Subject: Radio-steered cockroach for our insect laboratory

Hello,

We study how insects can be guided through rubble and pipes, and we need a radio-steered hissing cockroach: a live adult that carries an electronic backpack and turns left or right on command. We would equip about 20 animals a year.

The animals are about 68 mm long and 22 mm across the abdomen. Their backs stand 13 mm above the floor, and they weigh about 9 g. An adult carries 5 g freely, so everything we add, including whatever stays on the animal, should keep within that. Apart from the aerial, nothing should stand more than 15 mm above the back. The animal must still walk, nod, bend its body at the waist and tail, and breathe through the pores along its abdomen.

Our hand transmitter works at 915 MHz, and we steer by eye across a 10 m room. A session lasts up to 6 hours on one charge. Between sessions the electronics must come off by hand for charging and go back on, without disturbing anything set into the animal. They must stay on while it climbs a wall. Use is indoors, dry and at room temperature.

The signal must never put a steady current into the tissue. Students will handle the equipment, so it must not be possible to connect it the wrong way round. We would also like one spare stimulation channel for later experiments.

Please tell us what you would propose, and where our limits conflict.

Kind regards,
Insect locomotion laboratory

# The design

## What the animal allows

The animal supplies the legs, joints and drive, so I add no motor. My loads are small but strict:

- **Mass:** 5 g in all.
- **Holding:** a pack of about 4.6 g weighs 0.045 N. It must neither slide down a wall nor fall from a ceiling.
- **Waist:** it turns 7° each way, and any wire across it must follow.
- **Energy:** at an expected 13 mA, 6 hours need 78 mAh.

## Where to steer, and where to carry

| Choice | Taken | Alternative | Why it loses |
|---|---|---|---|
| Steering | Pulses in the antennae, which the insect takes for a wall | Driving the leg muscles | Six legs need at least seven wires and timing for each step; the antennae need three wires |
| Layout | Board on top of the cell | Board behind the cell | 22 + 29 = 51 mm, on an abdomen of about 40 |
| Holding the pack | Magnet sheet glued on the back | Strap round the abdomen | The breathing pores stand about 5.5 mm apart, so a strap wider than about 4 mm covers some |
| Cell | 90 mAh | 50 mAh | 50 / 13 = 3.8 h |
| Sockets | Lying on their sides | Upright | With plug and tails they reach 30.3 mm above the floor, 16.9 above the back |
| Wires at the waist | Standing loops | Straight | The right wire would stretch about 0.7 mm in 18, or 4%; hard-drawn stainless yields near 0.7% |

## Electrodes that stay in

Each antenna is cut short and curled round the shield's edge, and its last 4.5 mm, a straight stub, is glued down on the shield. The antenna's root still turns on the neck's axis, so the head nods and no wire crosses the neck. A stainless wire enters each stub by 4 mm. A third, the common return, goes 4.5 mm into the middle thorax.

The wire has a 0.127 mm core and is 0.2 mm over its PFA, with 2 mm bare at the tip. A series capacitor of 100 nF blocks direct current. At 3 V each edge moves 0.1 µF × 3 V = 0.3 µC. Over 0.8 mm² of bare wire that is about 37 µC/cm².

The three wires loop over the waist to a small tab, glued to the abdomen at the magnet sheet's front edge. The tallest loop reaches 26.5 mm above the floor, 13.1 above the back. I estimate up to 350 MPa in the cores at the waist's limit, against a fatigue limit near 450.

## A pack that lifts off

A ferrite sheet of 27 × 14 × 0.5 mm is glued to the back. Its epoxy bed is only 20 × 7 mm, apart from a wider bead at the front edge. That keeps the bed on the ridge, away from the pores, and ends it 0.5 mm before the axis of the tail's joint. The sheet runs on over the tail, which still clears it by over 1 mm when raised by 15°.

A steel keeper of 18 × 12 × 0.3 mm under the cell meets the sheet. At an assumed 2.8 kPa the hold is 216 mm² × 2.8 kPa = 0.6 N, 13 times the pack's weight. With friction of 0.3 it resists 0.18 N of sliding, against 0.045 N on a wall.

The cell starts about 8 mm behind the sheet's front edge, which leaves room for the electrode connector. The cell therefore ends about 3 mm past the body's tip.

## Cell, switch and board

The cell carries two magnet terminals 10 mm apart, of the kind used on indoor model aircraft, with unlike poles up. The board has the matching pair: it centres itself, and a reversed board is repelled. At 1.5 N a pair they hold 3 N. Lifting the board's rear edge takes about 3 N × 1.5 mm / 21 mm = 0.2 N, and that is the on-off switch.

Two foam feet, 2 mm thick, stand dry on the cell and carry the board's rear half. Polyester tape covers the cell's flat top, so the socket pins above it cannot reach the foil.

The board is 22 × 17 × 0.4 mm. It carries a 915 MHz receiver on top, a controller beneath, a 3.0 V regulator and three pulse channels; the third is the spare. Of these, the model draws only the receiver so far. The long aerial is 79 mm of wire, close to the 82 mm quarter wave.

## Plugs with a key

Two two-way plugs are bonded together and one idle pin is clipped. Pegs block the second way of the first and third sockets, so the pair fits neither turned over nor one socket along. It could still go in two along, half off the row, so its epoxy runs on 2 mm between the first two sockets and holds it in: 5.6 mm² at an assumed 5 MPa is 28 N. A third peg leaves the fourth socket one free way, like the third. Both free ways carry the same spare pulse, which returns by the common electrode, so a one-pin plug is right in either.

Three wires of 0.6 mm run from the plugs round the board's rear corner and forward over it to the electrode connector. The plugs stay in; the user parts the lead at that connector, which slides off the tab freely once its latch is open.

Bare, that connector would also go on upside down, and swap left and right. A strip of FR4 glued to its right side therefore runs forward past the tab, whose left edge has a stop. Upside down, the strip meets the stop 2.4 mm early. The contacts reach only 1.9 mm onto the tab, so as drawn none of them touches.

## Pieces at 20 a year

This volume carries no moulds or dies, so sheet pieces are flat blanks cut by laser, and wires are bent.

| Piece | Material | Process |
|---|---|---|
| Electrodes | Stainless steel 316, PFA-coated | Cut, stripped, bent |
| Keeper plate | Galvanised steel DX51D, 0.3 mm | Laser-cut, flat |
| Cushion, board feet | Foam tape, 0.5 and 2 mm | Laser-cut |
| Two cell wraps | PET tape, 0.1 mm | Laser-cut, folded on the cell |
| Main board, electrode tab | FR4, 0.4 and 0.3 mm | Etched, drilled, routed |
| Connector key | FR4, 0.4 mm | Routed |
| Aerials | Enamelled copper, 0.3 mm | Cut, bent |
| Seals, anchors, beds | Medical epoxy | Dabbed on, cured in place |
| Insect, cell, magnets, chips, sockets, plugs, connector | As supplied | Bought |

## Order of work

1. Solder the board completely, then bond its magnets with silver epoxy cured cold, because soldering heat would demagnetise them. Add the feet, pegs and plugs, and bond the plugs to each other and to their sockets.
2. Wrap the cell, stick the cushion and keeper below it, and set the board on its terminals.
3. Solder the three electrode wires to their tab, away from the animal. Glue the ferrite sheet to the animal. Set and seal the electrodes, form and anchor the loops, and bed the tab.
4. Glue the key to the connector's side. Set the pack on the sheet and latch the connector.

To charge, open the latch, slide the connector off, lift the pack off and tip the board from the cell. If the board is tipped off while the pack is on the animal, hold the cell down: it takes 0.2 N at the board's rear edge, and 0.6 N × 9 mm / 22.5 mm = 0.24 N there pries the keeper off the sheet.

## Check against the request

| Target | Verdict |
|---|---|
| 5 g added | **Missed.** Pack 4.3 g and fixed parts 1.0 g make 5.3; board copper, small parts and the lead bring it to about 5.6 |
| 15 mm above the back | Met: 13.1 mm, at the left wire's loop |
| Turns left and right | To be tested; the response may fade over weeks |
| Walking, nodding, bending | To be tested. The pack moves the centre of mass back, and I estimate only 0.9 mm of margin inside the supporting feet |
| Breathing | To be checked on each animal: the tab's glue ends only about 1 mm from one front pore |
| 915 MHz | Met by the receiver, if the transmitter sends FSK |
| 10 m range | To be tested |
| 6 hours | To be tested; 90 / 13 = 6.9 h by calculation |
| Off and on by hand | To be tested: it takes one latch and a pull of 0.6 N, but the wire loops stand unguarded close to the connector. They need a guard before release, which the model doesn't have yet |
| Stays on while climbing | To be tested. The keeper is flat, so only friction stops it sliding; try each sheet before an animal climbs |
| No steady current | Met by the series capacitors; measure each board |
| Cannot be reversed | Met at board and plugs: a reversed board is repelled, and a series diode blocks the current if it is pressed on; the plug pair is bonded into its sockets, and each spare socket has only one free way. Not yet shown at the electrode connector: upside down, it stops 2.4 − 1.9 = 0.5 mm before its contacts touch, but only if the key is glued on that exactly, and 2.3 × 0.8 mm of glue at 5 MPa resists a push of only 9 N. The key needs a locating jig and a longer glued face |
| Spare channel | Met: the third and fourth sockets are free, though a peg blocks one way of each |
| 20 a year | Met: no piece needs a mould or die |

The nominal 13 g for the equipped animal counts 8.9 g of insect and 4 g of pack. Piece by piece it comes to 14.2 g, or about 14.5 g with the board copper, small parts and lead. The ferrite sheet (0.68 g) and keeper (0.51 g) are the price of a removable pack, and the 6 hours set the cell. Relaxing either could bring the load under 5 g. Before an animal carries the pack, at least 5.6 − 5 = 0.6 g must go: may a session be shorter than 6 hours, so that a lighter cell will do? The model doesn't have this change yet: it still has the 90 mAh cell and the excess mass.

design.py (build123d, millimetres) builds the pieces and their assembly, and ends with product, the parts list, where each made piece names the folder of its shop programs. Its other words: bodies: what moves as one, the first standing still; joins: how the copies of a body hold; joints: a tree, each at 0 in the pose drawn; cables: drawn only; order: each copy with the way it comes from, and how far; show: about six seconds of the product at work; in_place: wound, tied or threaded where it sits; yearly: how many are made in a year; spec: the ratings, loads, sizes and flows of such a product; tools: tool points with their payload; balances: it walks, flies, swims or balances. Part 1 of 2:

FILE: design.py
"""Radio-steered hissing cockroach: a live insect, bought whole, and the backpack that the laboratory makes for it.

The head points to -x. The insect's left side is -y.
"""

from collections import namedtuple
from math import copysign, cos, hypot, radians, sin, tan

from build123d import *


# ---- Insect: body -----------------------------------------------------------------------------------------------
# A seam is a section across the body: x, half width, heights of side margin, back and belly, forward lean, and horn.
Seam = namedtuple("Seam", "x half margin back belly lean horn", defaults=(0, 0))
SHIELD_SEAMS = [
    Seam(-32.2, 1.7, 10.1, 10.6, 9.7),
    Seam(-31.4, 3.6, 9.6, 11.3, 9.0),
    Seam(-30.0, 5.2, 9.0, 12.0, 8.0),
    Seam(-28.0, 6.6, 8.5, 12.6, 7.2, horn=0.4),
    Seam(-26.0, 7.6, 8.1, 13.2, 6.6, horn=1.5),
    Seam(-24.2, 8.3, 8.0, 13.6, 6.3, horn=0.7),
    Seam(-22.6, 8.6, 8.0, 13.6, 6.2),
    Seam(-21.3, 8.3, 8.0, 13.4, 6.2),
]
MESO_SEAM = Seam(-13.0, 9.5, 8.0, 13.4, 6.2, 0.2)
WAIST_SEAM = Seam(-4.5, 10.0, 8.0, 13.4, 6.2, 0.35)
ABDOMEN_SEAMS = [
    Seam(0.8, 10.5, 7.8, 13.4, 5.4, 0.35),
    Seam(6.3, 11.0, 7.7, 13.4, 4.0, 0.3),
    Seam(12.0, 11.2, 7.6, 13.3, 3.2, 0.3),
    Seam(17.3, 10.8, 7.6, 12.9, 3.0, 0.3),
    Seam(22.5, 9.6, 7.6, 12.2, 3.4, 0.35),
]
TIP_SEAMS = [
    Seam(27.0, 8.0, 7.5, 11.0, 4.5, 0.4),
    Seam(30.5, 6.2, 7.4, 9.9, 5.4, 0.5),
    Seam(33.0, 4.2, 7.3, 8.9, 6.1, 0.5),
    Seam(34.8, 1.6, 7.2, 7.7, 6.8, 0.5),
]
PLATE_ARCH = [(1, 0, 0), (0.88, 0.27, 0), (0.7, 0.6, 0.1), (0.42, 0.87, 1), (0.2, 0.97, 0.35), (0, 1, 0)]  # margin to ridge: shares of half width, height and horn
RIM = 0.4  # thickness of the side margin
PLATE_STEP = 0.35  # each plate starts this far under the one before it
THORAX_BULGE = 0.3
SHIELD_BEAD_R, SHIELD_BEADS = 0.35, [(0.01, 0.27), (0.41, 0.59), (0.73, 0.99)]  # the shield's raised edge, in shares of its length: the antennae pass between
TAIL_NOTCH = 1.1  # in the middle of the last plate
CUFF_STEP, CUFF_LEAD, CUFF_LENGTH = 0.75, 1.0, 2.3  # the part of a bending plate that slides under its neighbour
POCKET_WALL, POCKET_DEPTH = 0.35, 2.6
WAIST_AT, WAIST_BALL, WAIST_RANGE = (-6.0, 0, 9.8), 2.3, [-7, 7]
TAIL_AT, TAIL_BALL, TAIL_RANGE = (21.0, 0, 8.0), 2.0, [-15, 7]
JOINT_GAP = 0.03  # membrane between two segments
SPIRACLE_R, SPIRACLE_DEPTH, SPIRACLE_ON = 0.55, 0.3, PLATE_ARCH[2]
CERCUS = ((31.0, 3.2, 7.5), (34.3, 3.9, 8.4), 0.65, 0.25)  # root, tip and their radii

# ---- Insect: head, from the neck ---------------------------------------------------------------------------------
NECK_AT = (-29.7, 0, 7.2)
NECK_RANGE = [-15, 20]
SKULL_R, SKULL_HALF = 3.4, 3.9
FACE_ROWS = [(-1.0, 0, 2.9, 3.4), (-3.2, -0.3, 2.0, 2.7), (-4.6, 0, 1.3, 1.8), (-5.3, 0.2, 0.5, 0.9)]  # z, x, half depth, half width
EYE_AT, EYE_R = (-1.2, 2.8, -0.9), 1.2
PALP, PALP_R = [(-0.3, 1.6, -4.0), (-1.2, 3.2, -3.6), (-2.4, 4.1, -4.3), (-3.5, 4.7, -5.2)], 0.35
LIP_PALP, LIP_PALP_R = [(0.6, 0.8, -4.6), (0.9, 1.9, -5.3), (0.2, 2.4, -6.0)], 0.25

# ---- Insect: antennae, cut short, curled round the shield's edge and glued down on it ----------------------------
# curl: the way from the head. The cut end lies straight from start toward aim; its wire bends toward exit, and runs on so far in the glue.
Antenna = namedtuple("Antenna", "curl start aim exit run")
ANTENNAE = {
    "left": Antenna([(-30.6, -4.9, 7.8), (-30.7, -5.4, 9.4)], (-29.0, -5.5, 10.6), (-24.6, -5.8, 12.4), (-22.3, -4.8, 12.5), 1.0),
    "right": Antenna([(-29.6, 5.4, 7.4), (-29.1, 6.8, 8.4)], (-27.7, 7.2, 9.5), (-23.4, 8.0, 10.1), (-18.5, 8.7, 11.1), 3.6),
}
SCAPE_DEPTH = 0.5  # each root turns in the head, on the neck's axis, so the head nods freely under the glued ends
STUB_LENGTH, STUB_R, STUB_RINGS, STUB_GROOVE = 4.5, 0.45, 8, 0.08  # bedded in glue

# ---- Insect: legs ------------------------------------------------------------------------------------------------
# root, heading and dip place the left coxa; splay and bank set the foot on the tibia.
Leg = namedtuple("Leg", "carrier root heading dip coxa femur tibia tarsus splay bank spines")
LEGS = {
    "fore": Leg("Prothorax", (-23.5, -2.5, 6.0), 8, 49, 4.5, 7.0, 5.0, 4.0, -115, 134, 2),
    "middle": Leg("Mesothorax", (-14.5, -3.0, 5.5), 11, 33, 5.0, 8.0, 10.5, 4.0, -91, 111, 4),
    "hind": Leg("Metathorax", (-7.5, -3.0, 5.0), 13, 15, 6.0, 10.0, 14.0, 5.5, -29, 100, 6),
}
SIDES = {"left": -1, "right": 1}
LEG_JOINTS = ("coxa", "hip", "knee", "ankle")
SEGMENTS = ("coxa", "femur", "tibia", "tarsus")
STANCE = {  # the four joints' angles as the insect stands
    ("left", "fore"): (27, -137, 95, -45.3),
    ("left", "middle"): (2, -122, 66, -38.9),
    ("left", "hind"): (3, -139, 118, 2.6),
    ("right", "fore"): (18, -132, 104, -39.2),
    ("right", "middle"): (-17, -110, 99, -27.3),
    ("right", "hind"): (-5, -97, 87, 1.4),
}
LEG_RANGE = {  # each joint's own travel; within it a leg can reach the shell or the next leg
    "fore": ((0, 70), (-145, -55), (15, 130), (-95, -20)),
    "middle": ((-22, 45), (-142, -52), (15, 135), (-75, 5)),
    "hind": ((-12, 40), (-143, -50), (15, 140), (-40, 40)),
}
# Under the pack the centre of mass lies at x = 6, so middle and hind feet tread well back: it stays 0.9 mm or more inside each tripod.
STRIDE = {  # foot set down, carrying, pushing off, lifted: 5 mm on the floor, 10 mm a cycle
    "fore": [(38, -142, 82, -56), (25, -138, 97, -47), (11, -127, 102, -41), (18, -142, 89, -57)],
    "middle": [(-5, -122, 85, -35), (-10, -105, 68, -37), (-16, -81, 37, -46), (-14, -105, 60, -46)],
    "hind": [(-5, -96, 82, 0), (-8, -80, 64, -3), (-10, -61, 39, -4), (-10, -82, 64, 3)],
}
COXA_BALL, COXA_BOSS, COXA_BOSS_RISE = 1.6, 2.0, 1.0
COXA_ROWS = [(0, 1.5, 1.2), (0.4, 1.55, 1.25), (1, 1.1, 1.1)]  # share of the length, half depth, half thickness
FEMUR_ROWS = [(0, 0.6, 0.6), (0.35, 1.15, 0.7), (0.7, 1.2, 0.8), (1, 0.9, 0.85)]
TIBIA_ROWS = [(0, 0.5), (0.25, 0.58), (0.6, 0.85), (0.85, 0.75), (1, 0.45)]  # share of the length, radius
HIP_KNUCKLE, HIP_HEAD, KNEE_KNUCKLE, KNEE_HEAD = 1.3, 0.8, 1.1, 0.65
CONDYLE_R, CONDYLE_OUT = 0.25, 0.25  # the two pivots of hip and knee
GROOVE_FLARE = 12  # degrees by which the groove for a folded segment is wider than its range
SPINE_ROWS, SPINE_START, SPINE_CLEAR = (-150, -35, 35, 150), 0.33, 2.2  # rows round the tibia; share of its length; mm short of the ankle
SPINE_ROOT, SPINE_REACH, SPINE_RAKE, SPINE_R = 0.3, 1.5, 1.1, 0.26
ANKLE_BALL, TARSUS_R, TARSUS_WAIST, TOE_R = 0.8, 0.53, 0.38, 0.55
TARSUS_JOINTS = (0.42, 0.55, 0.66, 0.77)  # shares of the length at which its five segments meet
CLAW, CLAW_R = [(0.05, 0.22), (0.85, 0.65)], 0.2  # root and tip: past the toe, and aside

# ---- Mount -------------------------------------------------------------------------------------------------------
PAD_X, PAD_Z = 0.5, 13.5
PAD_W, PAD_T, SHEET_CORNER = 14.0, 0.5, 0.5
PAD_L = 27.0  # it runs on well behind the pack's centre of mass
BED_L, BED_W, BED_DEPTH, BED_CORNER = 20.0, 7.0, 1.6, 3.0  # the epoxy's foot, which stops short of the tail's joint
KEEPER_L, KEEPER_W, KEEPER_T = 18.0, 12.0, 0.3  # a flat steel plate, which the pad holds with 0.6 N
KEEPER_X = PAD_X + PAD_L - KEEPER_L / 2
CUSHION_T, CUSHION_LAP = 0.5, 0.5  # foam tape, a little larger than the keeper, whose edges it keeps off the soft cell
FILM_T = 0.1  # the yellow tape in which the cell is wrapped

# ---- Cell, from the middle of its lower front edge ---------------------------------------------------------------
CELL_X, CELL_Z = 9.0, PAD_Z + PAD_T + KEEPER_T + CUSHION_T + FILM_T
CELL_L, CELL_W, CELL_T, CELL_EDGE = 29.0, 14.8, 3.8, 0.9
TERRACE_L, TERRACE_T = 5.4, 0.4  # the sealed ledge that carries the protection module
CELL_REAR_SEAM = 0.4
SEAM_H, SEAM_T, SEAM_FLARE, SEAM_BEND = 3.3, 0.35, 17, 0.3  # the side seams, folded up and flaring by so many degrees
SEAM_FOOT = (CELL_W / 2 + SEAM_T - FILM_T, 0)
SEAM_TOP = (SEAM_FOOT[0] + SEAM_H * tan(radians(SEAM_FLARE)), SEAM_H)
MODULE_W = 13.6
CELL_TAB_W, CELL_TAB_T, CELL_TAB_RISE = 3.0, 0.1, 1.5  # each tab folds up the front end, into the module
CROWN_X, CROWN_W = (CELL_EDGE - CELL_TAB_T, CELL_L - CELL_REAR_SEAM - CELL_EDGE), CELL_W - 2 * CELL_EDGE  # the flat of the upper wrap
FLAP_GAP, FLAP_TUCK, CONTACT_NOTCH = 0.3, 1.2, 3.8  # its flaps stop short of the corners, and tuck down to this height inside the seams
Flap = namedtuple("Flap", "at heading width drop")
FLAPS = [
    Flap((CROWN_X[0], 0), 180, CROWN_W - 2 * FLAP_GAP, CELL_T - CELL_EDGE),
    Flap((CROWN_X[1], 0), 0, CROWN_W - 2 * FLAP_GAP, CELL_T - CELL_EDGE - TERRACE_T),
    *(Flap(((TERRACE_L + CELL_EDGE + CROWN_X[1]) / 2, side * CROWN_W / 2), side * 90, CROWN_X[1] - TERRACE_L - CELL_EDGE - 2 * FLAP_GAP, CELL_T - CELL_EDGE - FLAP_TUCK) for side in SIDES.values()),
]
# The standard magnet terminals of indoor model aircraft (Bahoma, 10 mm): unlike poles face up, so the board centres itself and goes on one way only.
TERMINAL_PITCH, TERMINAL_D, TERMINAL_H, TERMINAL_CHAMFER = 10.0, 3.0, 1.0, 0.15  # MAGNET 3x1; each pair pulls about 1.5 N
LAND_D, LAND_T = 3.4, 0.1  # the module's output, under the cell's magnet
COLLAR_D, COLLAR_H = 4.6, 0.8  # clear epoxy round the board's magnet

# ---- Main board, from the middle of its underside ----------------------------------------------------------------
BOARD_GAP = LAND_T + 2 * TERMINAL_H
BOARD_AT = (21.0, 0, CELL_Z + CELL_T + BOARD_GAP)
BOARD_L, BOARD_W, BOARD_T, BOARD_CORNER = 22.0, 17.0, 0.4, 1.0
BITE_R, BITE_DEPTH, BITE_PITCH = 0.5, 0.2, 1.2  # where the board broke out of its panel, at both ends of each edge
SIDE_BITES, SIDE_BITES_X, END_BITES, END_BITES_Y = 4, 7.0, 4, 5.0
SIDE_RECESS, END_RECESS, RECESS_DEPTH = 8.0, 4.0, 0.4  # the routed middle of each edge
TERMINAL_X = -8.5  # over the cell's magnets
TAPE_L, TAPE_W, TAPE_T, TAPE_X, TAPE_PITCH = 8.0, 2.4, BOARD_GAP - FILM_T, 6.0, 10.4
RECEIVER_AT, TANTALUM_AT, CRYSTAL_AT, LOAD_CAP_AT = (-4.4, -0.1), (-4.3, -4.9), (-4.0, 4.9), (-0.8, 4.7)
CHIP_W, CHIP_L, CHIP_H, CHIP_LIFT, CHIP_TOP_W = 4.3, 5.0, 1.2, 0.1, 3.5  # TSSOP-16; above the leads its flanks slope in
CHIP_PITCH, CHIP_PINS, CHIP_SPAN, CHIP_PIN_W, CHIP_PIN_T, CHIP_PIN_Z = 0.65, 8, 6.4, 0.28, 0.15, 0.55
CRYSTAL_L, CRYSTAL_W, CRYSTAL_BASE, CRYSTAL_LID, CRYSTAL_RIM = 3.2, 2.5, 0.65, 0.15, 0.15  # 3225 can
LOAD_CAP_L, LOAD_CAP_W, LOAD_CAP_H, LOAD_CAP_EDGE = 2.0, 1.35, 1.3, 0.12  # EIA 0805
TANTALUM_L, TANTALUM_W, TANTALUM_H, TANTALUM_EDGE = 4.0, 3.2, 1.9, 0.45  # dipped chip, case B of the 595D series; its round end is plus
NUB_D, NUB_L = 0.8, 0.3  # the anode wire's end, within that length
PROBE_HOLES = [(8.3, 3.0), (9.6, 3.0)]
AERIAL_HOLES = [(-9.9, -7.3), (-9.9, 7.3)]
WIRE_HOLE, PIN_HOLE = 0.5, 0.65

# Two-way sockets and plugs: 1.27 mm pitch, round pins of 0.4.
PIN_PITCH, PIN_D = 1.27, 0.4
SOCKET_W, SOCKET_L, SOCKET_H, SOCKET_EDGE = 3.0, 4.1, 2.2, 0.15
SOCKET_TAIL, SOCKET_BEND, TAIL_UNDER = 1.4, 0.6, 0.3
BARREL_D, BARREL_DEPTH, BARREL_LEAD_IN = 0.95, 3.2, 0.15
GRIP = 0.02  # a contact's interference in its plastic housing, and the latched connector's on the tab
MARK_D, MARK_DEPTH, MARK_BACK = 0.7, 0.05, 1.3  # the mould's gate mark on a socket's side
PLUG_L, PLUG_PIN, PLUG_TAIL = 2.6, 2.8, 2.4
SOCKET_X, SOCKET_PITCH, SOCKET_Y = 2.2, 3.3, -1.6  # the first socket's pin holes
SOCKETS = [(SOCKET_X + k * SOCKET_PITCH, SOCKET_Y, 0) for k in range(3)] + [(6.0, 3.0, 180)]  # x, y, turn
PLUGGED = 2
# Key: the two plugs are bonded into one, and its idle pin is clipped. Pegs block that way and one way of each spare socket, so it goes in neither turned over nor one socket along.
PEG_L, PEGGED = 2.6, (0, 2, 3)  # the sockets whose second way is blocked
BOND_INSET, SOCKET_BOND = 0.3, 2.0  # the bond runs on so far between the sockets, and holds the plugs in them

# ---- Wires: each step is feed, turn about the wire, bend angle, bend radius; then the last feed ------------------
Form = namedtuple("Form", "d steps last")
LONG_AERIAL = Form(0.3, [(0.8, 92, 90, 0.6), (12.8, 136, 69, 1.5), (6.1, 124, 45, 8), (1.7, 0, 46, 10), (5.1, 0, 16, 40), (9.4, -20, 21, 30)], 4.0)  # a quarter wave at 915 MHz
SHORT_AERIAL = Form(0.3, [(1.6, 109, 33, 2), (6.9, 96, 13, 30), (4.2, 0, 31, 25), (1.3, -11, 44, 15)], 13.0)
ELECTRODE_D = 0.2  # stock electrode wire: a hard-drawn core of 0.127 in PFA, drawn solid at its outer size
IMPLANT_DEPTH, COMMON_DEPTH = 4.0, 4.5
ANTENNA_ELECTRODE = Form(ELECTRODE_D, [(IMPLANT_DEPTH + 0.7, 0, 30, 1.0)], 0.4)
COMMON_ELECTRODE = Form(ELECTRODE_D, [(COMMON_DEPTH + 0.3, 0, 85, 0.6)], 1.8)
COMMON_AT, COMMON_HEADING = (-16.0, 0.9), 27
WIRE_WAY = 0.36  # a wire's way through a dab; the glue really closes on the wire and holds it

# ---- Electrode tab and connector, from the tab's front edge ------------------------------------------------------
TAB_AT, TAB_SLOPE, TAB_SLEW = (-1.9, 4.6, 14.8), 32, -11
TAB_L, TAB_W, TAB_T, TAB_CORNER = 10.0, 4.0, 0.3, 0.5  # the standard end of a three-way flat cable (FFC) of 1.0 mm pitch
TAB_PITCH, TAB_HOLE_X, TAB_HOLE = 1.0, 1.0, 0.4
CONNECTOR_X, CONNECTOR_L, CONNECTOR_W, CONNECTOR_H, CONNECTOR_FLOOR = 8.9, 1.9, 5.0, 1.8, 0.5
LATCH_L, LATCH_T = 2.4, 0.6
CHEEK_L, EAR_L, EAR_W = 1.4, 0.7, 4.8  # the housing's cheeks beside the latch, and the ears that lift it
CONTACT_W, CONTACT_T, CONTACT_TAIL = 0.3, 0.2, 1.2
# Key: a strip on the housing's right side runs past the tab. Upside down, it meets the stop on the tab's left edge 2.4 early, and the contacts lap the tab by only 1.9.
STOP_X, STOP_L, STOP_OUT = 4.6, 1.6, 1.2
KEY_X, KEY_L, KEY_W, KEY_T = 3.8, 6.0, 0.8, 0.4
LEAD_D = 0.6  # 32 AWG

# ---- Glue --------------------------------------------------------------------------------------------------------
# A dab is a heap: its place, its tilt about x, how far it swells above and below that plane, and its outline there.
# A smear is a film that has run over the shell: its outline from above, and the dabs that stand in it.
Dab, Smear = namedtuple("Dab", "at tilt height depth outline"), namedtuple("Smear", "outline dabs")
DAB_CROWN = [(0, 1), (0.5, 0.85), (0.85, 0.55), (1, 0.15)]  # shares of the height and of the outline
SMEAR_T, SMEAR_FOOT = 0.3, 8.6  # a film's depth, and the height down to which it may run
SEALS = {  # the ridge of epoxy in which each cut antenna lies
    "left": Dab((-25.2, -5.7, 12.2), 50, 0.8, 1.3, [
        (-3.3, -1.1), (-2.7, -1.9), (-1.8, -1.4), (-0.9, -1.5), (-0.1, -1.0), (0.9, -1.1), (1.5, -0.5), (2.3, 0), (2.2, 0.9), (1.3, 1.3), (0.5, 0.9), (-0.4, 1.0), (-1.3, 0.3), (-2.4, 0)]),
    "right": Dab((-24.4, 7.2, 10.4), 35, 1.1, 1.6, [
        (-3.7, -0.9), (-3.3, 0.1), (-2.5, 0.6), (-1.8, 1.1), (-1.0, 1.0), (-0.2, 1.4), (0.3, 1.9), (0.9, 2.0), (1.4, 2.5), (2.2, 2.7), (2.6, 2.2), (2.5, 1.6),
        (3.1, 0.9), (3.0, -0.1), (2.2, -1.1), (0.9, -1.5), (-0.4, -1.8), (-1.6, -1.6), (-2.7, -1.5)]),
}
SHIELD_SMEARS = {
    "left": Smear([
        (-28.3, -4.9), (-27.7, -4.2), (-28.6, -3.6), (-27.7, -3.2), (-27.6, -2.2), (-26.7, -1.6), (-26.0, -2.1), (-25.1, -1.7), (-24.9, -2.6), (-24.2, -3.1), (-24.2, -4.0),
        (-23.1, -4.1), (-22.0, -4.6), (-22.3, -5.4), (-21.8, -6.1), (-22.4, -6.7), (-22.6, -7.7), (-23.5, -7.2), (-24.4, -7.5), (-25.0, -6.7), (-26.2, -6.8), (-26.8, -6.1), (-27.9, -5.8),
    ], [
        Dab((-22.8, -5.4, 12.0), 42, 0.95, 0.6, [(-1.0, -0.3), (-0.5, -1.0), (0.1, -1.9), (0.6, -1.0), (0.6, -0.2), (1.1, 0.6), (0.5, 1.3), (-0.2, 1.0), (-0.9, 0.8)]),
    ]),
    "right": Smear([
        (-27.4, 5.0), (-26.7, 4.3), (-25.9, 4.6), (-25.2, 3.6), (-24.2, 3.4), (-23.9, 4.3), (-22.9, 4.5), (-22.3, 5.3), (-21.0, 5.0), (-20.3, 5.9), (-19.2, 5.6), (-18.3, 6.3),
        (-17.0, 6.0), (-16.6, 6.9), (-15.8, 7.7), (-16.9, 8.2), (-18.4, 7.9), (-20.0, 7.6), (-22.0, 7.4), (-24.0, 7.1), (-26.2, 6.3),
    ], [
        Dab((-20.6, 7.7, 10.7), 35, 1.0, 1.4, [
            (-2.6, 0.2), (-2.0, 1.4), (-1.1, 2.2), (-0.3, 1.9), (0.5, 2.1), (0.8, 1.4), (1.5, 1.1), (2.2, 1.0), (2.9, 1.2), (3.4, 0.8), (4.2, 0.7), (4.0, -0.1), (3.1, -0.8), (1.9, -1.0), (0.8, -1.5), (-0.7, -1.6), (-2.1, -1.0)]),
    ]),
}
THORAX_SMEAR = Smear([
    (-20.4, -0.4), (-19.7, 0.4), (-19.2, 1.4), (-19.6, 2.4), (-19.3, 3.4), (-18.1, 3.8), (-17.6, 2.8), (-16.8, 2.4), (-16.4, 3.3), (-16.2, 4.2), (-15.2, 3.7), (-15.2, 2.6),
    (-14.2, 2.9), (-14.4, 1.8), (-14.9, 1.0), (-14.2, 0.1), (-15.0, -0.4), (-15.2, -1.4), (-16.2, -1.2), (-16.9, -1.9), (-17.8, -1.1), (-18.6, -1.6), (-19.6, -1.5),
], [
    Dab((-18.1, 1.0, 13.4), -5, 0.9, 0.6, [(-1.7, -1.3), (-0.7, -1.2), (0.3, -1.6), (0.8, -0.6), (1.5, 0.2), (2.2, 0.9), (1.2, 1.1), (0.4, 1.4), (0.1, 2.3), (-0.8, 2.0), (-0.7, 0.9), (-1.1, 0)]),
    Dab((-15.5, 1.1, 13.9), 0, 0.8, 1.0, [(-1.3, -0.5), (-0.6, -1.3), (0.2, -0.9), (1.0, -0.6), (0.9, 0.2), (1.2, 0.9), (0.3, 0.9), (-0.7, 0.5)]),
])
LUMP_LOBES = [  # they rise from the shell at the pad's front edge, and close round the tab
    Dab((-1.2, 5.0, 15.0), 0, 1.6, 3.0, [(-1.4, -0.6), (-1.3, -2.2), (-0.2, -3.0), (1.0, -2.2), (1.1, -0.4), (1.2, 1.0), (0.7, 2.3), (-0.4, 2.8), (-1.3, 2.1), (-1.2, 0.8)]),
    Dab((0.2, 2.7, 16.0), 0, 1.2, 2.7, [(-1.7, -0.3), (-1.2, -1.5), (0, -2.0), (0.8, -1.2), (1.5, -0.4), (1.9, 1.0), (0.8, 1.6), (-0.7, 1.7)]),
    Dab((-3.4, 2.7, 13.8), -10, 1.2, 1.7, [(-1.9, 1.2), (-1.6, 0), (-1.2, -1.0), (-0.5, -1.7), (0.5, -1.3), (1.8, -0.9), (1.9, 0.9), (0.6, 1.5), (-0.6, 1.2)]),
    Dab((-1.1, 0.9, 13.9), 0, 1.1, 1.4, [(-1.6, 0.7), (-1.0, -0.6), (-0.2, -1.5), (0.8, -2.4), (1.3, -1.2), (1.3, 0.4), (1.0, 1.8), (-0.4, 2.1)]),
]
PAD_BEAD = Dab((0.9, 0, 12.9), 0, 1.0, 1.6, [(-1.7, -0.6), (-1.2, -3.2), (-1.4, -5.2), (0.2, -6.2), (1.4, -4.0), (1.5, 0), (1.4, 4.0), (0.2, 6.2), (-1.3, 5.0), (-1.5, 2.4)])

# ---- Wire runs ---------------------------------------------------------------------------------------------------
# From the antennae to the loops the wires lie on the thorax, high above the legs. The loops are the waist's slack.
# The core yields at 1400 MPa and lasts at 450. At the waist's limit it sees 100 to 350.
SHIELD_CROSSING = [(-21.7, -3.1, 13.6), (-21.0, -1.4, 13.8)]  # the left wire, on its way to the thorax anchor
THORAX_PASS = [(-19.8, -0.1, 13.8), (-16.8, 2.0, 13.9)]  # the straight on which it lies in that anchor
LEFT_LOOP = [(-15.4, 3.5, 15.4), (-14.4, 6.5, 20.0), (-13.4, 8.8, 23.0), (-11.7, 11.3, 25.5), (-9.4, 12.8, 26.4), (-6.7, 11.2, 25.5), (-3.9, 9.0, 23.5), (-2.2, 6.0, 21.4)]
RIGHT_LOOP = [(-16.0, 8.3, 14.4), (-14.0, 8.6, 19.6), (-11.9, 9.9, 22.5), (-8.6, 11.0, 23.3), (-5.7, 10.8, 22.9), (-3.3, 9.2, 21.6), (-2.3, 7.0, 19.2)]
COMMON_LOOP = [(-11.8, 2.4, 15.8), (-10.6, 1.3, 19.4), (-9.0, 0.4, 23.0), (-6.6, 0.5, 24.6), (-4.4, 1.8, 23.0), (-3.2, 3.7, 19.6)]
LEAD_CLEAR_X = 27.8
LEAD_RUN = [(31.6, -10.1, 23.2), (33.6, -7.6, 23.8), (33.6, -4.5, 24.4), (31.4, -2.1, 24.8), (27.4, -0.5, 24.9), (22.3, 0.7, 24.9), (16.1, 1.6, 24.7), (12.0, 1.9, 24.1)]
LEAD_LAY = {"black": (0, -0.3), "red": (-0.35, 0.28), "yellow": (0.35, 0.28)}  # each wire's place in the bundle: outward, up


# ---- Features ----------------------------------------------------------------------------------------------------
FROM_FRONT, STANDING = (Align.MIN, Align.CENTER, Align.MIN), (Align.CENTER, Align.CENTER, Align.MIN)


def on_side(point, side):
    """A point on the insect's left (-1) or right (1)."""
    return Vector(point[0], side * abs(point[1]), point[2])


def ball(at, radius, mode=Mode.ADD):
    with Locations(at):
        Sphere(radius, mode=mode)


def rod(start, end, radius, tip=None, mode=Mode.ADD):
    """A round bar between two points, tapered if it has a tip radius."""
    start, end = Vector(start), Vector(end)
    with Locations(Plane((start + end) / 2, z_dir=end - start)):
        if tip is None:
            Cylinder(radius, (end - start).length, mode=mode)
        else:
            Cone(radius, tip, (end - start).length, mode=mode)


def feeler(points, radius, side):
    """A chain of club-shaped segments."""
    points = [on_side(p, side) for p in points]
    for start, end in zip(points, points[1:]):
        rod(start, end, 0.7 * radius, radius)
        ball(end, 1.2 * radius)


def spheroid(radius, half_height):
    with BuildPart() as drop:
        with BuildSketch(Plane.XZ):
            Ellipse(radius, half_height)
            split(bisect_by=Plane.YZ)
        revolve(axis=Axis.Z)
    return drop.part


def oval(plane, along, across):
    with BuildSketch(plane) as section:
        Ellipse(along, across)
    return section.sketch


def outline(seam, inset=0.0):
    """The body's section at a seam: an arched back and a shallow belly that meet in a thin rim."""
    half, stretch = seam.half - inset, hypot(1, seam.lean)
    arch = PLATE_ARCH + [(-across, up, horn) for across, up, horn in PLATE_ARCH[-2::-1]]
    with BuildSketch(Plane((seam.x, 0, seam.margin), (0, 1, 0), (1, 0, seam.lean))) as section:
        with BuildLine():
            for way, crest, hump in ((1, seam.back - inset, seam.horn), (-1, seam.belly + inset, 0)):
                height = (crest - seam.margin) * stretch - way * RIM / 2
                Spline([(half * across, way * RIM / 2 + height * up + hump * horn) for across, up, horn in arch])
                Line((way * half, -RIM / 2), (way * half, RIM / 2))
        make_face()
    return section.sketch


def midway(front, rear):
    return Seam(*((a + b) / 2 for a, b in zip(front, rear)))


def plate(front, rear, step=PLATE_STEP, bulge=0.0):
    """One ring of the shell, which starts tucked under the ring before it."""
    middle = midway(front, rear)
    loft([outline(front, step), outline(middle._replace(half=middle.half + bulge)), outline(rear)])


def spiracles(front, rear):
    """The pair of breathing pores in one plate of the abdomen."""
    middle, (across, up, _) = midway(front, rear), SPIRACLE_ON
    rise = RIM / 2 + (middle.back - middle.margin - RIM / 2) * up
    for side in SIDES.values():
        ball((middle.x - middle.lean * rise, side * middle.half * across, middle.margin + rise + SPIRACLE_R - SPIRACLE_DEPTH), SPIRACLE_R, Mode.SUBTRACT)


def bending_plates(seams, pivot, pivot_r):
    """A run of abdomen plates whose first one slides under its neighbour and turns on a ball."""
    first = seams[0]._replace(x=seams[0].x + CUFF_LEAD)
    plate(first, seams[1], CUFF_STEP)
    extrude(outline(first, CUFF_STEP), CUFF_LENGTH, dir=(-1, 0, 0))
    for front, rear in zip(seams[1:], seams[2:]):
        plate(front, rear)
    ball(pivot, pivot_r)


def pocket(seam, pivot, pivot_r):
    """The hollow under a plate's rear edge in which the next plate bends."""
    extrude(outline(seam._replace(x=seam.x + 0.1), POCKET_WALL), POCKET_DEPTH, dir=(-1, 0, 0), mode=Mode.SUBTRACT)
    ball(pivot, pivot_r + JOINT_GAP, Mode.SUBTRACT)


def leg_frames(side, pair):
    """The place of coxa, femur, tibia and tarsus: each runs along its x, and hip, knee and ankle turn about its z."""
    leg, (roll, hip, knee, ankle) = LEGS[pair], STANCE[side, pair]
    coxa = Pos(leg.root) * Rot(Z=leg.heading) * Rot(Y=leg.dip) * Rot(X=roll)
    femur = coxa * Pos(X=leg.coxa) * Rot(Z=hip)
    tibia = femur * Pos(X=leg.femur) * Rot(Z=knee)
    tarsus = tibia * Pos(X=leg.tibia) * Rot(Z=leg.splay) * Rot(X=leg.bank) * Rot(Z=ankle)
    frames = [Plane(place) for place in (coxa, femur, tibia, tarsus)]
    if side == "right":
        across = lambda v: Vector(v.X, -v.Y, v.Z)
        frames = [Plane(across(f.origin), across(f.x_dir), -across(f.z_dir)) for f in frames]
    return frames


def coxal_cavities(pair):
    """The two bosses under a thorax segment, hollowed for the coxae."""
    for side in SIDES:
        coxa, femur = leg_frames(side, pair)[:2]
        ball(coxa.origin + Vector(0, 0, COXA_BOSS_RISE), COXA_BOSS)
        ball(coxa.origin, COXA_BALL + JOINT_GAP, Mode.SUBTRACT)
        rod(coxa.origin, femur.origin, COXA_BALL + JOINT_GAP / 2, mode=Mode.SUBTRACT)


def shank(length, rows):
    """A flattened leg segment along x."""
    loft([oval(Plane.YZ.offset(share * length), depth, thick) for share, depth, thick in rows])


def hinge_head(radius):
    """The near end of a femur or tibia, with its two condyles."""
    Sphere(radius)
    Cylinder(CONDYLE_R, 2 * (radius + CONDYLE_OUT))


def hinge_fork(x, knuckle, head, swing):
    """The far end of a coxa or femur: a knuckle with a groove in which the next segment swings."""
    ball((x, 0, 0), knuckle)
    low, high = swing[0] - GROOVE_FLARE, swing[1] + GROOVE_FLARE
    with BuildSketch(Plane.XY.shift_origin((x, 0, 0))) as groove:
        Polygon((0, 0), *[(x * cos(radians(a)), x * sin(radians(a))) for a in (low, (low + high) / 2, high)], align=None)
        offset(amount=head + JOINT_GAP)
    extrude(groove.sketch, head + 2 * JOINT_GAP, both=True, mode=Mode.SUBTRACT)
    with Locations((x, 0, 0)):
        Cylinder(CONDYLE_R + JOINT_GAP, 2 * (head + CONDYLE_OUT + JOINT_GAP), mode=Mode.SUBTRACT)


def wire_path(form):
    """A bent wire's centre line from the origin along z, and the frame at its far end."""
    at, edges = Location(), []
    for feed, turn, angle, radius in form.steps:
        corner = at * Pos(Z=feed) * Rot(Z=turn)
        half, end = (corner * Pos(X=radius) * Rot(Y=a) * Pos(X=-radius) for a in (angle / 2, angle))
        edges += [Edge.make_line(at.position, corner.position), Edge.make_three_point_arc(corner.position, half.position, end.position)]
        at = end
    end = at * Pos(Z=form.last)
    return Wire(edges + [Edge.make_line(at.position, end.position)]), end


def bent_wire(form):
    with BuildPart() as wire:
        with BuildSketch():
            Circle(form.d / 2)
        sweep(path=wire_path(form)[0])
    return wire.part


def wire_way(start, end):
    """The bed of a wire that runs straight through glue."""
    start, end = Vector(start), Vector(end)
    past = (end - start).normalized()
    rod(start - past, end + past, WIRE_WAY / 2, mode=Mode.SUBTRACT)


def ragged(plane, points, share=1):
    with BuildSketch(plane) as patch:
        with BuildLine():
            Spline([(x * share, y * share) for x, y in points], periodic=True)
        make_face()
    return patch.sketch


def dab(glue, lens=False, mode=Mode.ADD):
    """A heap of glue, before the shell is taken out of it. A lens is rounded below as well."""
    base = Plane(Pos(glue.at) * Rot(X=glue.tilt))
    below = [(-rise * glue.depth, share) for rise, share in DAB_CROWN[:0:-1]] if lens else [(-glue.depth, 0.9)]
    above = [(rise * glue.height, share) for rise, share in DAB_CROWN]
    loft([ragged(base.offset(z), glue.outline, share) for z, share in below + above], mode=mode)


def smear(glue, plates, lens=False):
    """A film on these plates of the shell, with its heaps."""
    with BuildPart() as film:
        add([Pos(Z=SMEAR_T) * plate for plate in plates])
        extrude(ragged(Plane.XY.offset(SMEAR_FOOT), glue.outline), SMEAR_FOOT, dir=(0, 0, 1), mode=Mode.INTERSECT)
        for heap in glue.dabs:
            dab(heap, lens)
        add(plates, mode=Mode.SUBTRACT)
    return film.part


# ---- Places ------------------------------------------------------------------------------------------------------
def stub_frame(antenna):
    """Where the cut end begins: z along it, x the way its electrode bends."""
    start = Vector(antenna.start)
    along, toward = (Vector(antenna.aim) - start).normalized(), Vector(antenna.exit) - Vector(antenna.aim)
    return Plane(start, toward - along * toward.dot(along), along).location


def shield_pass(side):
    """The straight on which a wire lies in the glue behind its antenna."""
    end = Plane(ANTENNA_ELECTRODES[side] * wire_path(ANTENNA_ELECTRODE)[1])
    return end.origin, end.origin + end.z_dir * ANTENNAE[side].run


STUBS = {side: stub_frame(antenna) for side, antenna in ANTENNAE.items()}
ANTENNA_ELECTRODES = {side: stub * Pos(Z=STUB_LENGTH - IMPLANT_DEPTH) for side, stub in STUBS.items()}
COMMON_PLACE = Pos(*COMMON_AT, MESO_SEAM.back - COMMON_DEPTH) * Rot(Z=COMMON_HEADING)
CELL_PLACE = Pos(CELL_X, 0, CELL_Z)
BOARD_PLACE = Pos(BOARD_AT)
RECEIVER_PLACE, TANTALUM_PLACE, CRYSTAL_PLACE, LOAD_CAP_PLACE = (BOARD_PLACE * Pos(*at, BOARD_T) for at in (RECEIVER_AT, TANTALUM_AT, CRYSTAL_AT, LOAD_CAP_AT))
SOCKET_PLACES = [BOARD_PLACE * Pos(x, y, BOARD_T) * Rot(Z=turn) for x, y, turn in SOCKETS]
PLUG_PLACES = [socket * Pos(0, -SOCKET_TAIL - SOCKET_L, SOCKET_H / 2) for socket in SOCKET_PLACES[:PLUGGED]]
PIN_X = (-PIN_PITCH / 2, PIN_PITCH / 2)
TAB_PLACE = Pos(TAB_AT) * Rot(Z=TAB_SLEW) * Rot(Y=-TAB_SLOPE)
TAB_Y = (-TAB_PITCH, 0, TAB_PITCH)  # left antenna, common, right antenna
TERMINAL_Y = (-TERMINAL_PITCH / 2, TERMINAL_PITCH / 2)
TERMINALS = [BOARD_PLACE * Pos(TERMINAL_X, y) for y in TERMINAL_Y]
PIN_PLACES = [plug * Pos(X=x) for plug in PLUG_PLACES for x in PIN_X]  # common, clipped, left, right
PEG_PLACES = [SOCKET_PLACES[k] * Pos(PIN_X[1], BARREL_DEPTH - SOCKET_TAIL - SOCKET_L, SOCKET_H / 2) for k in PEGGED]
LUMP_PASSES = [[(TAB_PLACE * Pos(TAB_HOLE_X, y, z)).position for z in (TAB_T + 1.6, TAB_T)] for y in TAB_Y]


# ---- The insect: bought alive ------------------------------------------------------------------------------------
def make_head():
    with BuildPart() as head:
        add(Rot(X=90) * spheroid(SKULL_R, SKULL_HALF))
        loft([oval(Plane((x, 0, z)), depth, width) for z, x, depth, width in FACE_ROWS])
        for side in SIDES.values():
            ball(on_side(EYE_AT, side), EYE_R)
            feeler(PALP, PALP_R, side)
            feeler(LIP_PALP, LIP_PALP_R, side)
            rod((0, side * (SKULL_HALF - SCAPE_DEPTH), 0), (0, side * (SKULL_HALF + 1), 0), STUB_R, mode=Mode.SUBTRACT)
    return head.part


def make_antenna(side):
    outward, waist, ring = Vector(0, SIDES[side], 0), STUB_R - STUB_GROOVE, STUB_LENGTH / STUB_RINGS
    root, stub = Vector(NECK_AT) + outward * SKULL_HALF, Plane(STUBS[side])
    rings = [p for k in range(STUB_RINGS) for p in ((waist, k * ring), (STUB_R, (k + 0.7) * ring))]
    with BuildPart() as antenna:
        with BuildSketch(Plane(stub.origin, stub.x_dir, -stub.y_dir)):
            Polygon((0, 0), *rings, (STUB_R, STUB_LENGTH), (0, STUB_LENGTH), align=None)
        revolve(axis=Axis(stub.origin, stub.z_dir))
        rod(root - outward * SCAPE_DEPTH, root, waist)
        with BuildLine() as curl:
            Spline(root, *ANTENNAE[side].curl, stub.origin, tangents=(outward, stub.z_dir))
        with BuildSketch(Plane(root, z_dir=outward)):
            Circle(waist)
        sweep(path=curl.line)
        rod(ANTENNA_ELECTRODES[side].position, stub.origin + stub.z_dir * STUB_LENGTH, (ELECTRODE_D + JOINT_GAP) / 2, mode=Mode.SUBTRACT)
    return antenna.part


def make_prothorax():
    with BuildPart() as shield:
        loft([outline(seam) for seam in SHIELD_SEAMS])
        margin = [(seam.x, seam.half - SHIELD_BEAD_R / 2, seam.margin + RIM / 2) for seam in SHIELD_SEAMS]
        edge = Edge.make_spline([on_side(p, side) for side in SIDES.values() for p in margin[::side]])
        for span in SHIELD_BEADS:
            run = edge.trim(*span)
            sweep(oval(Plane(run @ 0, z_dir=run % 0), SHIELD_BEAD_R, SHIELD_BEAD_R), run)
        add(Pos(NECK_AT) * Rot(X=90) * spheroid(SKULL_R + JOINT_GAP, SKULL_HALF + JOINT_GAP), mode=Mode.SUBTRACT)
        coxal_cavities("fore")
    return shield.part


def make_mesothorax():
    with BuildPart() as segment:
        plate(SHIELD_SEAMS[-1], MESO_SEAM, bulge=THORAX_BULGE)
        coxal_cavities("middle")
        rod(COMMON_PLACE.position, (COMMON_PLACE * Pos(Z=2 * COMMON_DEPTH)).position, (ELECTRODE_D + JOINT_GAP) / 2, mode=Mode.SUBTRACT)
    return segment.part


def make_metathorax():
    with BuildPart() as segment:
        plate(MESO_SEAM, WAIST_SEAM, bulge=THORAX_BULGE)
        coxal_cavities("hind")
        pocket(WAIST_SEAM, WAIST_AT, WAIST_BALL)
    return segment.part


def make_abdomen():
    seams = [WAIST_SEAM, *ABDOMEN_SEAMS]
    with BuildPart() as abdomen:
        bending_plates(seams, WAIST_AT, WAIST_BALL)
        for front, rear in zip(seams, seams[1:]):
            spiracles(front, rear)
        pocket(seams[-1], TAIL_AT, TAIL_BALL)
    return abdomen.part


def make_abdomen_tip():
    seams = [ABDOMEN_SEAMS[-1], *TIP_SEAMS]
    root, tip, root_r, tip_r = CERCUS
    with BuildPart() as tail:
        bending_plates(seams, TAIL_AT, TAIL_BALL)
        spiracles(*seams[1:3])
        with Locations((seams[-1].x, 0, seams[-1].margin)):
            Box(TAIL_NOTCH, TAIL_NOTCH, 4 * TAIL_NOTCH, rotation=(0, 0, 45), mode=Mode.SUBTRACT)
        for side in SIDES.values():
            rod(on_side(root, side), on_side(tip, side), root_r, tip_r)
    return tail.part


def make_coxa(pair):
    with BuildPart() as coxa:
        shank(LEGS[pair].coxa, COXA_ROWS)
        Sphere(COXA_BALL)
        hinge_fork(LEGS[pair].coxa, HIP_KNUCKLE, HIP_HEAD, LEG_RANGE[pair][1])
    return coxa.part


def make_femur(pair):
    with BuildPart() as femur:
        shank(LEGS[pair].femur, FEMUR_ROWS)
        hinge_head(HIP_HEAD)
        hinge_fork(LEGS[pair].femur, KNEE_KNUCKLE, KNEE_HEAD, LEG_RANGE[pair][2])
    return femur.part


def make_tibia(pair):
    leg = LEGS[pair]
    first, last = SPINE_START * leg.tibia, leg.tibia - SPINE_CLEAR
    with BuildPart() as tibia:
        with BuildSketch():
            with BuildLine():
                side = Spline([(share * leg.tibia, radius) for share, radius in TIBIA_ROWS])
                Polyline(side @ 1, (leg.tibia, 0), (0, 0), side @ 0)
            make_face()
        revolve(axis=Axis.X)
        hinge_head(KNEE_HEAD)
        ball((leg.tibia, 0, 0), ANKLE_BALL)
        for k in range(leg.spines):
            x = first + (last - first) * k / (leg.spines - 1)
            for row in SPINE_ROWS:
                out = Vector(0, cos(radians(row)), sin(radians(row)))
                rod(Vector(x, 0, 0) + out * SPINE_ROOT, Vector(x + SPINE_RAKE, 0, 0) + out * SPINE_REACH, SPINE_R, SPINE_R / 6)
    return tibia.part


def make_tarsus(pair):
    length, cup = LEGS[pair].tarsus, ANKLE_BALL + JOINT_GAP
    beads = [p for share in TARSUS_JOINTS for p in ((share * length - 0.1, TARSUS_R), (share * length, TARSUS_WAIST))]
    with BuildPart() as tarsus:
        with BuildSketch():
            Polygon((0, 0), (length, 0), (length, TARSUS_WAIST), *beads[::-1], (0, TARSUS_WAIST), align=None)
            with Locations((length, 0)):
                Circle(TOE_R)
            Circle(cup, mode=Mode.SUBTRACT)
            split(bisect_by=Plane.ZX)
        revolve(axis=Axis.X)
        for side in SIDES.values():
            root, tip = (Vector(length + x, 0, side * z) for x, z in CLAW)
            rod(root, tip, CLAW_R, CLAW_R / 3)
    return tarsus.part


# ---- Glue, dabbed on and cured in place --------------------------------------------------------------------------
def antenna_bed(side):
    """The room of a cut antenna and its wire."""
    rod((STUBS[side] * Pos(Z=-STUB_R)).position, (STUBS[side] * Pos(Z=STUB_LENGTH)).position, STUB_R + JOINT_GAP, mode=Mode.SUBTRACT)
    add(ANTENNA_ELECTRODES[side] * bent_wire(ANTENNA_ELECTRODE._replace(d=ELECTRODE_D + 2 * JOINT_GAP)), mode=Mode.SUBTRACT)
    wire_way(*shield_pass(side))


def make_antenna_seal(side, shield):
    """It closes the cut antenna round its wire, and holds it down on the shield."""
    with BuildPart() as seal:
        dab(SEALS[side], lens=True)
        add(shield, mode=Mode.SUBTRACT)
        antenna_bed(side)
    return seal.part


def make_shield_anchor(side, plates):
    """It is smeared round the seal, and takes the wire's pull off the implant."""
    with BuildPart() as anchor:
        add(smear(SHIELD_SMEARS[side], plates, lens=True))
        dab(SEALS[side], lens=True, mode=Mode.SUBTRACT)
        antenna_bed(side)
    return anchor.part


def make_thorax_anchor(plate):
    """It holds the left wire, and seals the common electrode."""
    with BuildPart() as anchor:
        add(smear(THORAX_SMEAR, [plate]))
        add(COMMON_PLACE * bent_wire(COMMON_ELECTRODE._replace(d=ELECTRODE_D + 2 * JOINT_GAP)), mode=Mode.SUBTRACT)
        wire_way(*THORAX_PASS)
    return anchor.part


def make_pad_bed(shell):
    """The epoxy under the pad, and the bead that wells out at its front edge."""
    with BuildPart() as bed:
        dab(PAD_BEAD)
        with BuildSketch(Plane.XY.offset(PAD_Z)):
            with Locations((PAD_X + BED_L / 2, 0)):
                RectangleRounded(BED_L, BED_W, BED_CORNER)
        extrude(amount=-BED_DEPTH)
        with Locations((PAD_X, 0, PAD_Z)):
            Box(PAD_L, PAD_W, BED_DEPTH, align=FROM_FRONT, mode=Mode.SUBTRACT)
        add(shell, mode=Mode.SUBTRACT)
    return bed.part


def make_glue_lump(shell):
    """It carries the electrode tab at the pad's front edge."""
    with BuildPart() as lump:
        for lobe in LUMP_LOBES:
            dab(lobe, lens=True)
        with Locations((PAD_X, 0, PAD_Z + PAD_T)):
            Box(PAD_L, PAD_W, 3 * BED_DEPTH, align=(Align.MIN, Align.CENTER, Align.MAX), mode=Mode.SUBTRACT)
        dab(PAD_BEAD, mode=Mode.SUBTRACT)
        add(shell, mode=Mode.SUBTRACT)
        with Locations(TAB_PLACE * Pos(TAB_L / 2, 0, TAB_T / 2)):
            Box(TAB_L, TAB_W + 2 * JOINT_GAP, TAB_T + 2 * JOINT_GAP, mode=Mode.SUBTRACT)
        for start, end in LUMP_PASSES:
            rod(start + (start - end).normalized(), end, WIRE_WAY / 2, mode=Mode.SUBTRACT)
    return lump.part


def make_terminal_collar():
    """It insulates the pad's rim, and takes the pull off the silver epoxy."""
    with BuildPart() as collar:
        add(spheroid(COLLAR_D / 2, COLLAR_H))
        split(bisect_by=Plane.XY, keep=Keep.BOTTOM)
        Cylinder(TERMINAL_D / 2 + JOINT_GAP, 2 * TERMINAL_H, mode=Mode.SUBTRACT)
    return collar.part


def make_plug_bond():
    with BuildPart() as bond:
        with Locations((SOCKET_PITCH / 2, (SOCKET_BOND - PLUG_L + BOND_INSET) / 2)):
            Box(SOCKET_PITCH - SOCKET_W, SOCKET_BOND + PLUG_L - BOND_INSET, SOCKET_H - 2 * BOND_INSET)
    return bond.part


# ---- Made pieces -------------------------------------------------------------------------------------------------
def cut_sheet(length, width, thickness):
    with BuildPart() as sheet:
        with BuildSketch():
            RectangleRounded(length, width, SHEET_CORNER)
        extrude(amount=thickness)
    return sheet.part


def make_keeper_plate():
    return cut_sheet(KEEPER_L, KEEPER_W, KEEPER_T)

def make_cushion():
    return cut_sheet(KEEPER_L + 2 * CUSHION_LAP, KEEPER_W + 2 * CUSHION_LAP, CUSHION_T)


def make_lower_wrap():
    """Under the cell and up the outside of both seams."""
    with BuildPart() as wrap:
        with BuildSketch(Plane.YZ):
            with BuildLine():
                FilletPolyline((-SEAM_TOP[0], SEAM_H), (-SEAM_FOOT[0], 0), SEAM_FOOT, SEAM_TOP, radius=SEAM_BEND)
                offset(amount=FILM_T, side=Side.RIGHT, kind=Kind.INTERSECTION)
            make_face()
        extrude(amount=CELL_L)
    return wrap.part


def wrap_crown():
    """The upper wrap's flat, notched for the cell's contacts."""
    with BuildSketch() as crown:
        with Locations((sum(CROWN_X) / 2, 0)):
            Rectangle(CROWN_X[1] - CROWN_X[0], CROWN_W)
        with Locations(*[(BOARD_AT[0] + TERMINAL_X - CELL_X, y + copysign(CONTACT_NOTCH / 2, y)) for y in TERMINAL_Y]):
            SlotCenterToCenter(CONTACT_NOTCH, CONTACT_NOTCH, rotation=90, mode=Mode.SUBTRACT)
    return crown.sketch


def make_upper_wrap():
    """Over the cell and its module, under the board's pins. Four flaps fold down over the tabs, the rear end and the sides."""
    with BuildPart() as wrap:
        extrude(Pos(Z=CELL_T) * wrap_crown(), FILM_T)
        for flap in FLAPS:
            with BuildSketch(Plane(Pos(*flap.at, CELL_T - CELL_EDGE) * Rot(Z=flap.heading) * Rot(X=90))):
                Circle(CELL_EDGE + FILM_T)
                Circle(CELL_EDGE, mode=Mode.SUBTRACT)
                Rectangle(CELL_T, CELL_T, align=Align.MIN, mode=Mode.INTERSECT)
                with Locations((CELL_EDGE, -flap.drop)):
                    Rectangle(FILM_T, flap.drop, align=Align.MIN)
            extrude(amount=flap.width / 2, both=True)
    return wrap.part


def make_board_tape():
    return cut_sheet(TAPE_L, TAPE_W, TAPE_T)


def make_antenna_electrode():
    return bent_wire(ANTENNA_ELECTRODE)


def make_common_electrode():
    return bent_wire(COMMON_ELECTRODE)


def make_long_aerial():
    return bent_wire(LONG_AERIAL)


def make_short_aerial():
    return bent_wire(SHORT_AERIAL)


def make_main_board():
    with BuildPart() as board:
        with BuildSketch():
            RectangleRounded(BOARD_L, BOARD_W, BOARD_CORNER)
            with GridLocations(2 * SIDE_BITES_X, BOARD_W + 2 * (BITE_R - BITE_DEPTH), 2, 2):
                with GridLocations(BITE_PITCH, 0, SIDE_BITES, 1):
                    Circle(BITE_R, mode=Mode.SUBTRACT)
            with GridLocations(BOARD_L + 2 * (BITE_R - BITE_DEPTH), 2 * END_BITES_Y, 2, 2):
                with GridLocations(0, BITE_PITCH, 1, END_BITES):
                    Circle(BITE_R, mode=Mode.SUBTRACT)
            with GridLocations(0, BOARD_W + 2 * (BITE_R - RECESS_DEPTH), 1, 2):
                SlotOverall(SIDE_RECESS, 2 * BITE_R, mode=Mode.SUBTRACT)
            with GridLocations(BOARD_L + 2 * (BITE_R - RECESS_DEPTH), 0, 2, 1):
                SlotOverall(END_RECESS, 2 * BITE_R, rotation=90, mode=Mode.SUBTRACT)
        extrude(amount=BOARD_T)
        with Locations(*[(x + dx, y) for x, y, _ in SOCKETS for dx in PIN_X]):
            Hole(PIN_HOLE / 2)
        with Locations(*AERIAL_HOLES, *PROBE_HOLES):
            Hole(WIRE_HOLE / 2)
    return board.part


def make_electrode_tab():
    with BuildPart() as tab:
        with BuildSketch():
            RectangleRounded(TAB_L, TAB_W, TAB_CORNER, align=(Align.MIN, Align.CENTER))
            with Locations((STOP_X, 0)):
                Rectangle(STOP_L, TAB_W / 2 + STOP_OUT, align=(Align.MIN, Align.MAX))
        extrude(amount=TAB_T)
        with Locations(*[(TAB_HOLE_X, y) for y in TAB_Y]):
            Hole(TAB_HOLE / 2)
    return tab.part


def make_connector_key():
    with BuildPart() as key:
        Box(KEY_L, KEY_W, KEY_T, align=STANDING)
    return key.part


# ---- Bought parts ------------------------------------------------------------------------------------------------
def make_body_magnet():
    return cut_sheet(PAD_L, PAD_W, PAD_T)


def make_cell():
    """The foil pouch with its folded seams, and the protection module on its ledge. The inside is undrawn"""
    with BuildPart() as cell:
        with BuildSketch(Plane.XZ) as module:
            Rectangle(TERRACE_L, CELL_T, align=Align.MIN)
            fillet(module.vertices().sort_by_distance((0, CELL_T))[0], CELL_EDGE)
        extrude(amount=MODULE_W / 2, both=True)
        with BuildPart() as pouch:
            with Locations((TERRACE_L, 0, 0)):
                Box(CELL_L - TERRACE_L - CELL_REAR_SEAM, CELL_W, CELL_T, align=FROM_FRONT)
            fillet(pouch.edges().group_by(Axis.Z)[-1], CELL_EDGE)
        with BuildSketch(Plane.YZ) as seam:
            Polygon((0, 0), SEAM_FOOT, SEAM_TOP, (SEAM_TOP[0] - SEAM_T, SEAM_H), (CELL_W / 2, TERRACE_T), (0, TERRACE_T), align=None)
            fillet(seam.vertices().sort_by_distance(SEAM_FOOT)[0], SEAM_BEND)
            mirror(about=Plane.YZ)
        extrude(amount=CELL_L)
        with Locations(*[(-CELL_TAB_T, y, 0) for y in TERMINAL_Y]):
            Box(CELL_TAB_T, CELL_TAB_W, CELL_TAB_RISE, align=FROM_FRONT)
    return cell.part


def make_terminal_magnet():
    with BuildPart() as magnet:
        Cylinder(TERMINAL_D / 2, TERMINAL_H, align=STANDING)
        chamfer(magnet.edges().filter_by(GeomType.CIRCLE), TERMINAL_CHAMFER)
    return magnet.part


def make_cell_contact():
    with BuildPart() as contact:
        Cylinder(LAND_D / 2, LAND_T, align=STANDING)
        with Locations((0, 0, LAND_T)):
            add(make_terminal_magnet())
    return contact.part


def make_receiver_leads():
    """One row of gull-wing leads, on the frame that the package hides."""
    t, root, knee, tip = CHIP_PIN_T, CHIP_W / 2 - 2 * CHIP_PIN_W, CHIP_W / 2 + CHIP_PIN_W, CHIP_SPAN / 2
    with BuildPart() as leads:
        with BuildSketch(*[Plane.XZ.offset((k - (CHIP_PINS - 1) / 2) * CHIP_PITCH) for k in range(CHIP_PINS)]):
            Polygon((root, CHIP_PIN_Z), (knee, CHIP_PIN_Z), (knee + t, 0), (tip, 0), (tip, t), (knee + 2 * t, t), (knee + t, CHIP_PIN_Z + t), (root, CHIP_PIN_Z + t), align=None)
        extrude(amount=CHIP_PIN_W / 2, both=True)
        with Locations((root, 0, CHIP_PIN_Z)):
            Box(CHIP_PIN_W, (CHIP_PINS - 1) * CHIP_PITCH, t, align=FROM_FRONT)
    return leads.part


def make_receiver():
    shoulder = CHIP_PIN_Z + CHIP_PIN_T
    with BuildPart() as chip:
        with BuildSketch(Plane.XZ):
            Polygon((0, CHIP_LIFT), (CHIP_W / 2, CHIP_LIFT), (CHIP_W / 2, shoulder), (CHIP_TOP_W / 2, CHIP_H), (0, CHIP_H), align=None)
            mirror(about=Plane.YZ)
        extrude(amount=CHIP_L / 2, both=True)
        with PolarLocations(0, 2):
            add(make_receiver_leads(), mode=Mode.SUBTRACT)
    return chip.part


def make_crystal():
    with BuildPart() as can:
        with BuildSketch():
            RectangleRounded(CRYSTAL_L, CRYSTAL_W, CRYSTAL_RIM)
        extrude(amount=CRYSTAL_BASE)
        with BuildSketch(Plane.XY.offset(CRYSTAL_BASE)):
            RectangleRounded(CRYSTAL_L - 2 * CRYSTAL_RIM, CRYSTAL_W - 2 * CRYSTAL_RIM, 2 * CRYSTAL_RIM)
        extrude(amount=CRYSTAL_LID)
    return can.part


def make_load_capacitor():
    with BuildPart() as block:
        Box(LOAD_CAP_L, LOAD_CAP_W, LOAD_CAP_H, align=STANDING)
        fillet(block.edges(), LOAD_CAP_EDGE)
    return block.part


def make_capacitor():
    nose = NUB_L + TANTALUM_W / 2 - TANTALUM_L / 2
    with BuildPart() as drop:
        with BuildSketch():
            with Locations((0, nose)):
                Circle(TANTALUM_W / 2)
                Rectangle(TANTALUM_W, TANTALUM_L / 2 - nose, align=(Align.CENTER, Align.MIN))
        extrude(amount=TANTALUM_H)
        fillet(drop.edges().filter_by(Axis.Z).group_by(Axis.Y)[-1] + drop.edges().group_by(Axis.Z)[-1], TANTALUM_EDGE)
        rod((0, nose, TANTALUM_H / 2), (0, -TANTALUM_L / 2, TANTALUM_H / 2), NUB_D / 2)
    return drop.part


def two_way_housing(front, length, z):
    with BuildPart() as housing:
        with BuildSketch(Plane.XZ.offset(front)):
            with Locations((0, z)):
                RectangleRounded(SOCKET_W, SOCKET_H, SOCKET_EDGE)
                with GridLocations(PIN_PITCH, 0, 2, 1):
                    Circle((BARREL_D - GRIP) / 2, mode=Mode.SUBTRACT)
        extrude(amount=length)
    return housing.part


def make_socket():
    with BuildPart() as socket:
        add(two_way_housing(SOCKET_TAIL, SOCKET_L, SOCKET_H / 2))
        for side in SIDES.values():
            mark = Vector(side * SOCKET_W / 2, MARK_BACK - SOCKET_TAIL - SOCKET_L, SOCKET_H / 2)
            rod(mark, mark - Vector(side * MARK_DEPTH, 0, 0), MARK_D / 2, mode=Mode.SUBTRACT)
    return socket.part


def make_plug():
    return two_way_housing(0, PLUG_L, 0)


def make_socket_contact():
    """A turned barrel whose tail bends down through the board."""
    z, mouth = SOCKET_H / 2, -SOCKET_TAIL - SOCKET_L
    tail = Form(PIN_D, [(TAIL_UNDER + BOARD_T + z - SOCKET_BEND, -90, 90, SOCKET_BEND)], SOCKET_TAIL - SOCKET_BEND)
    with BuildPart() as contact:
        add(Pos(Z=-BOARD_T - TAIL_UNDER) * bent_wire(tail))
        rod((0, -SOCKET_TAIL, z), (0, mouth, z), BARREL_D / 2)
        rod((0, mouth, z), (0, mouth + BARREL_DEPTH, z), PIN_D / 2, mode=Mode.SUBTRACT)
        rod((0, mouth, z), (0, mouth + BARREL_LEAD_IN, z), PIN_D / 2 + BARREL_LEAD_IN, PIN_D / 2, Mode.SUBTRACT)
    return contact.part


def make_clipped_pin():
    """The idle pin is snipped off flush at both ends, which leaves its collar."""
    with BuildPart() as pin:
        rod((0, 0, 0), (0, -PLUG_L, 0), BARREL_D / 2)
    return pin.part
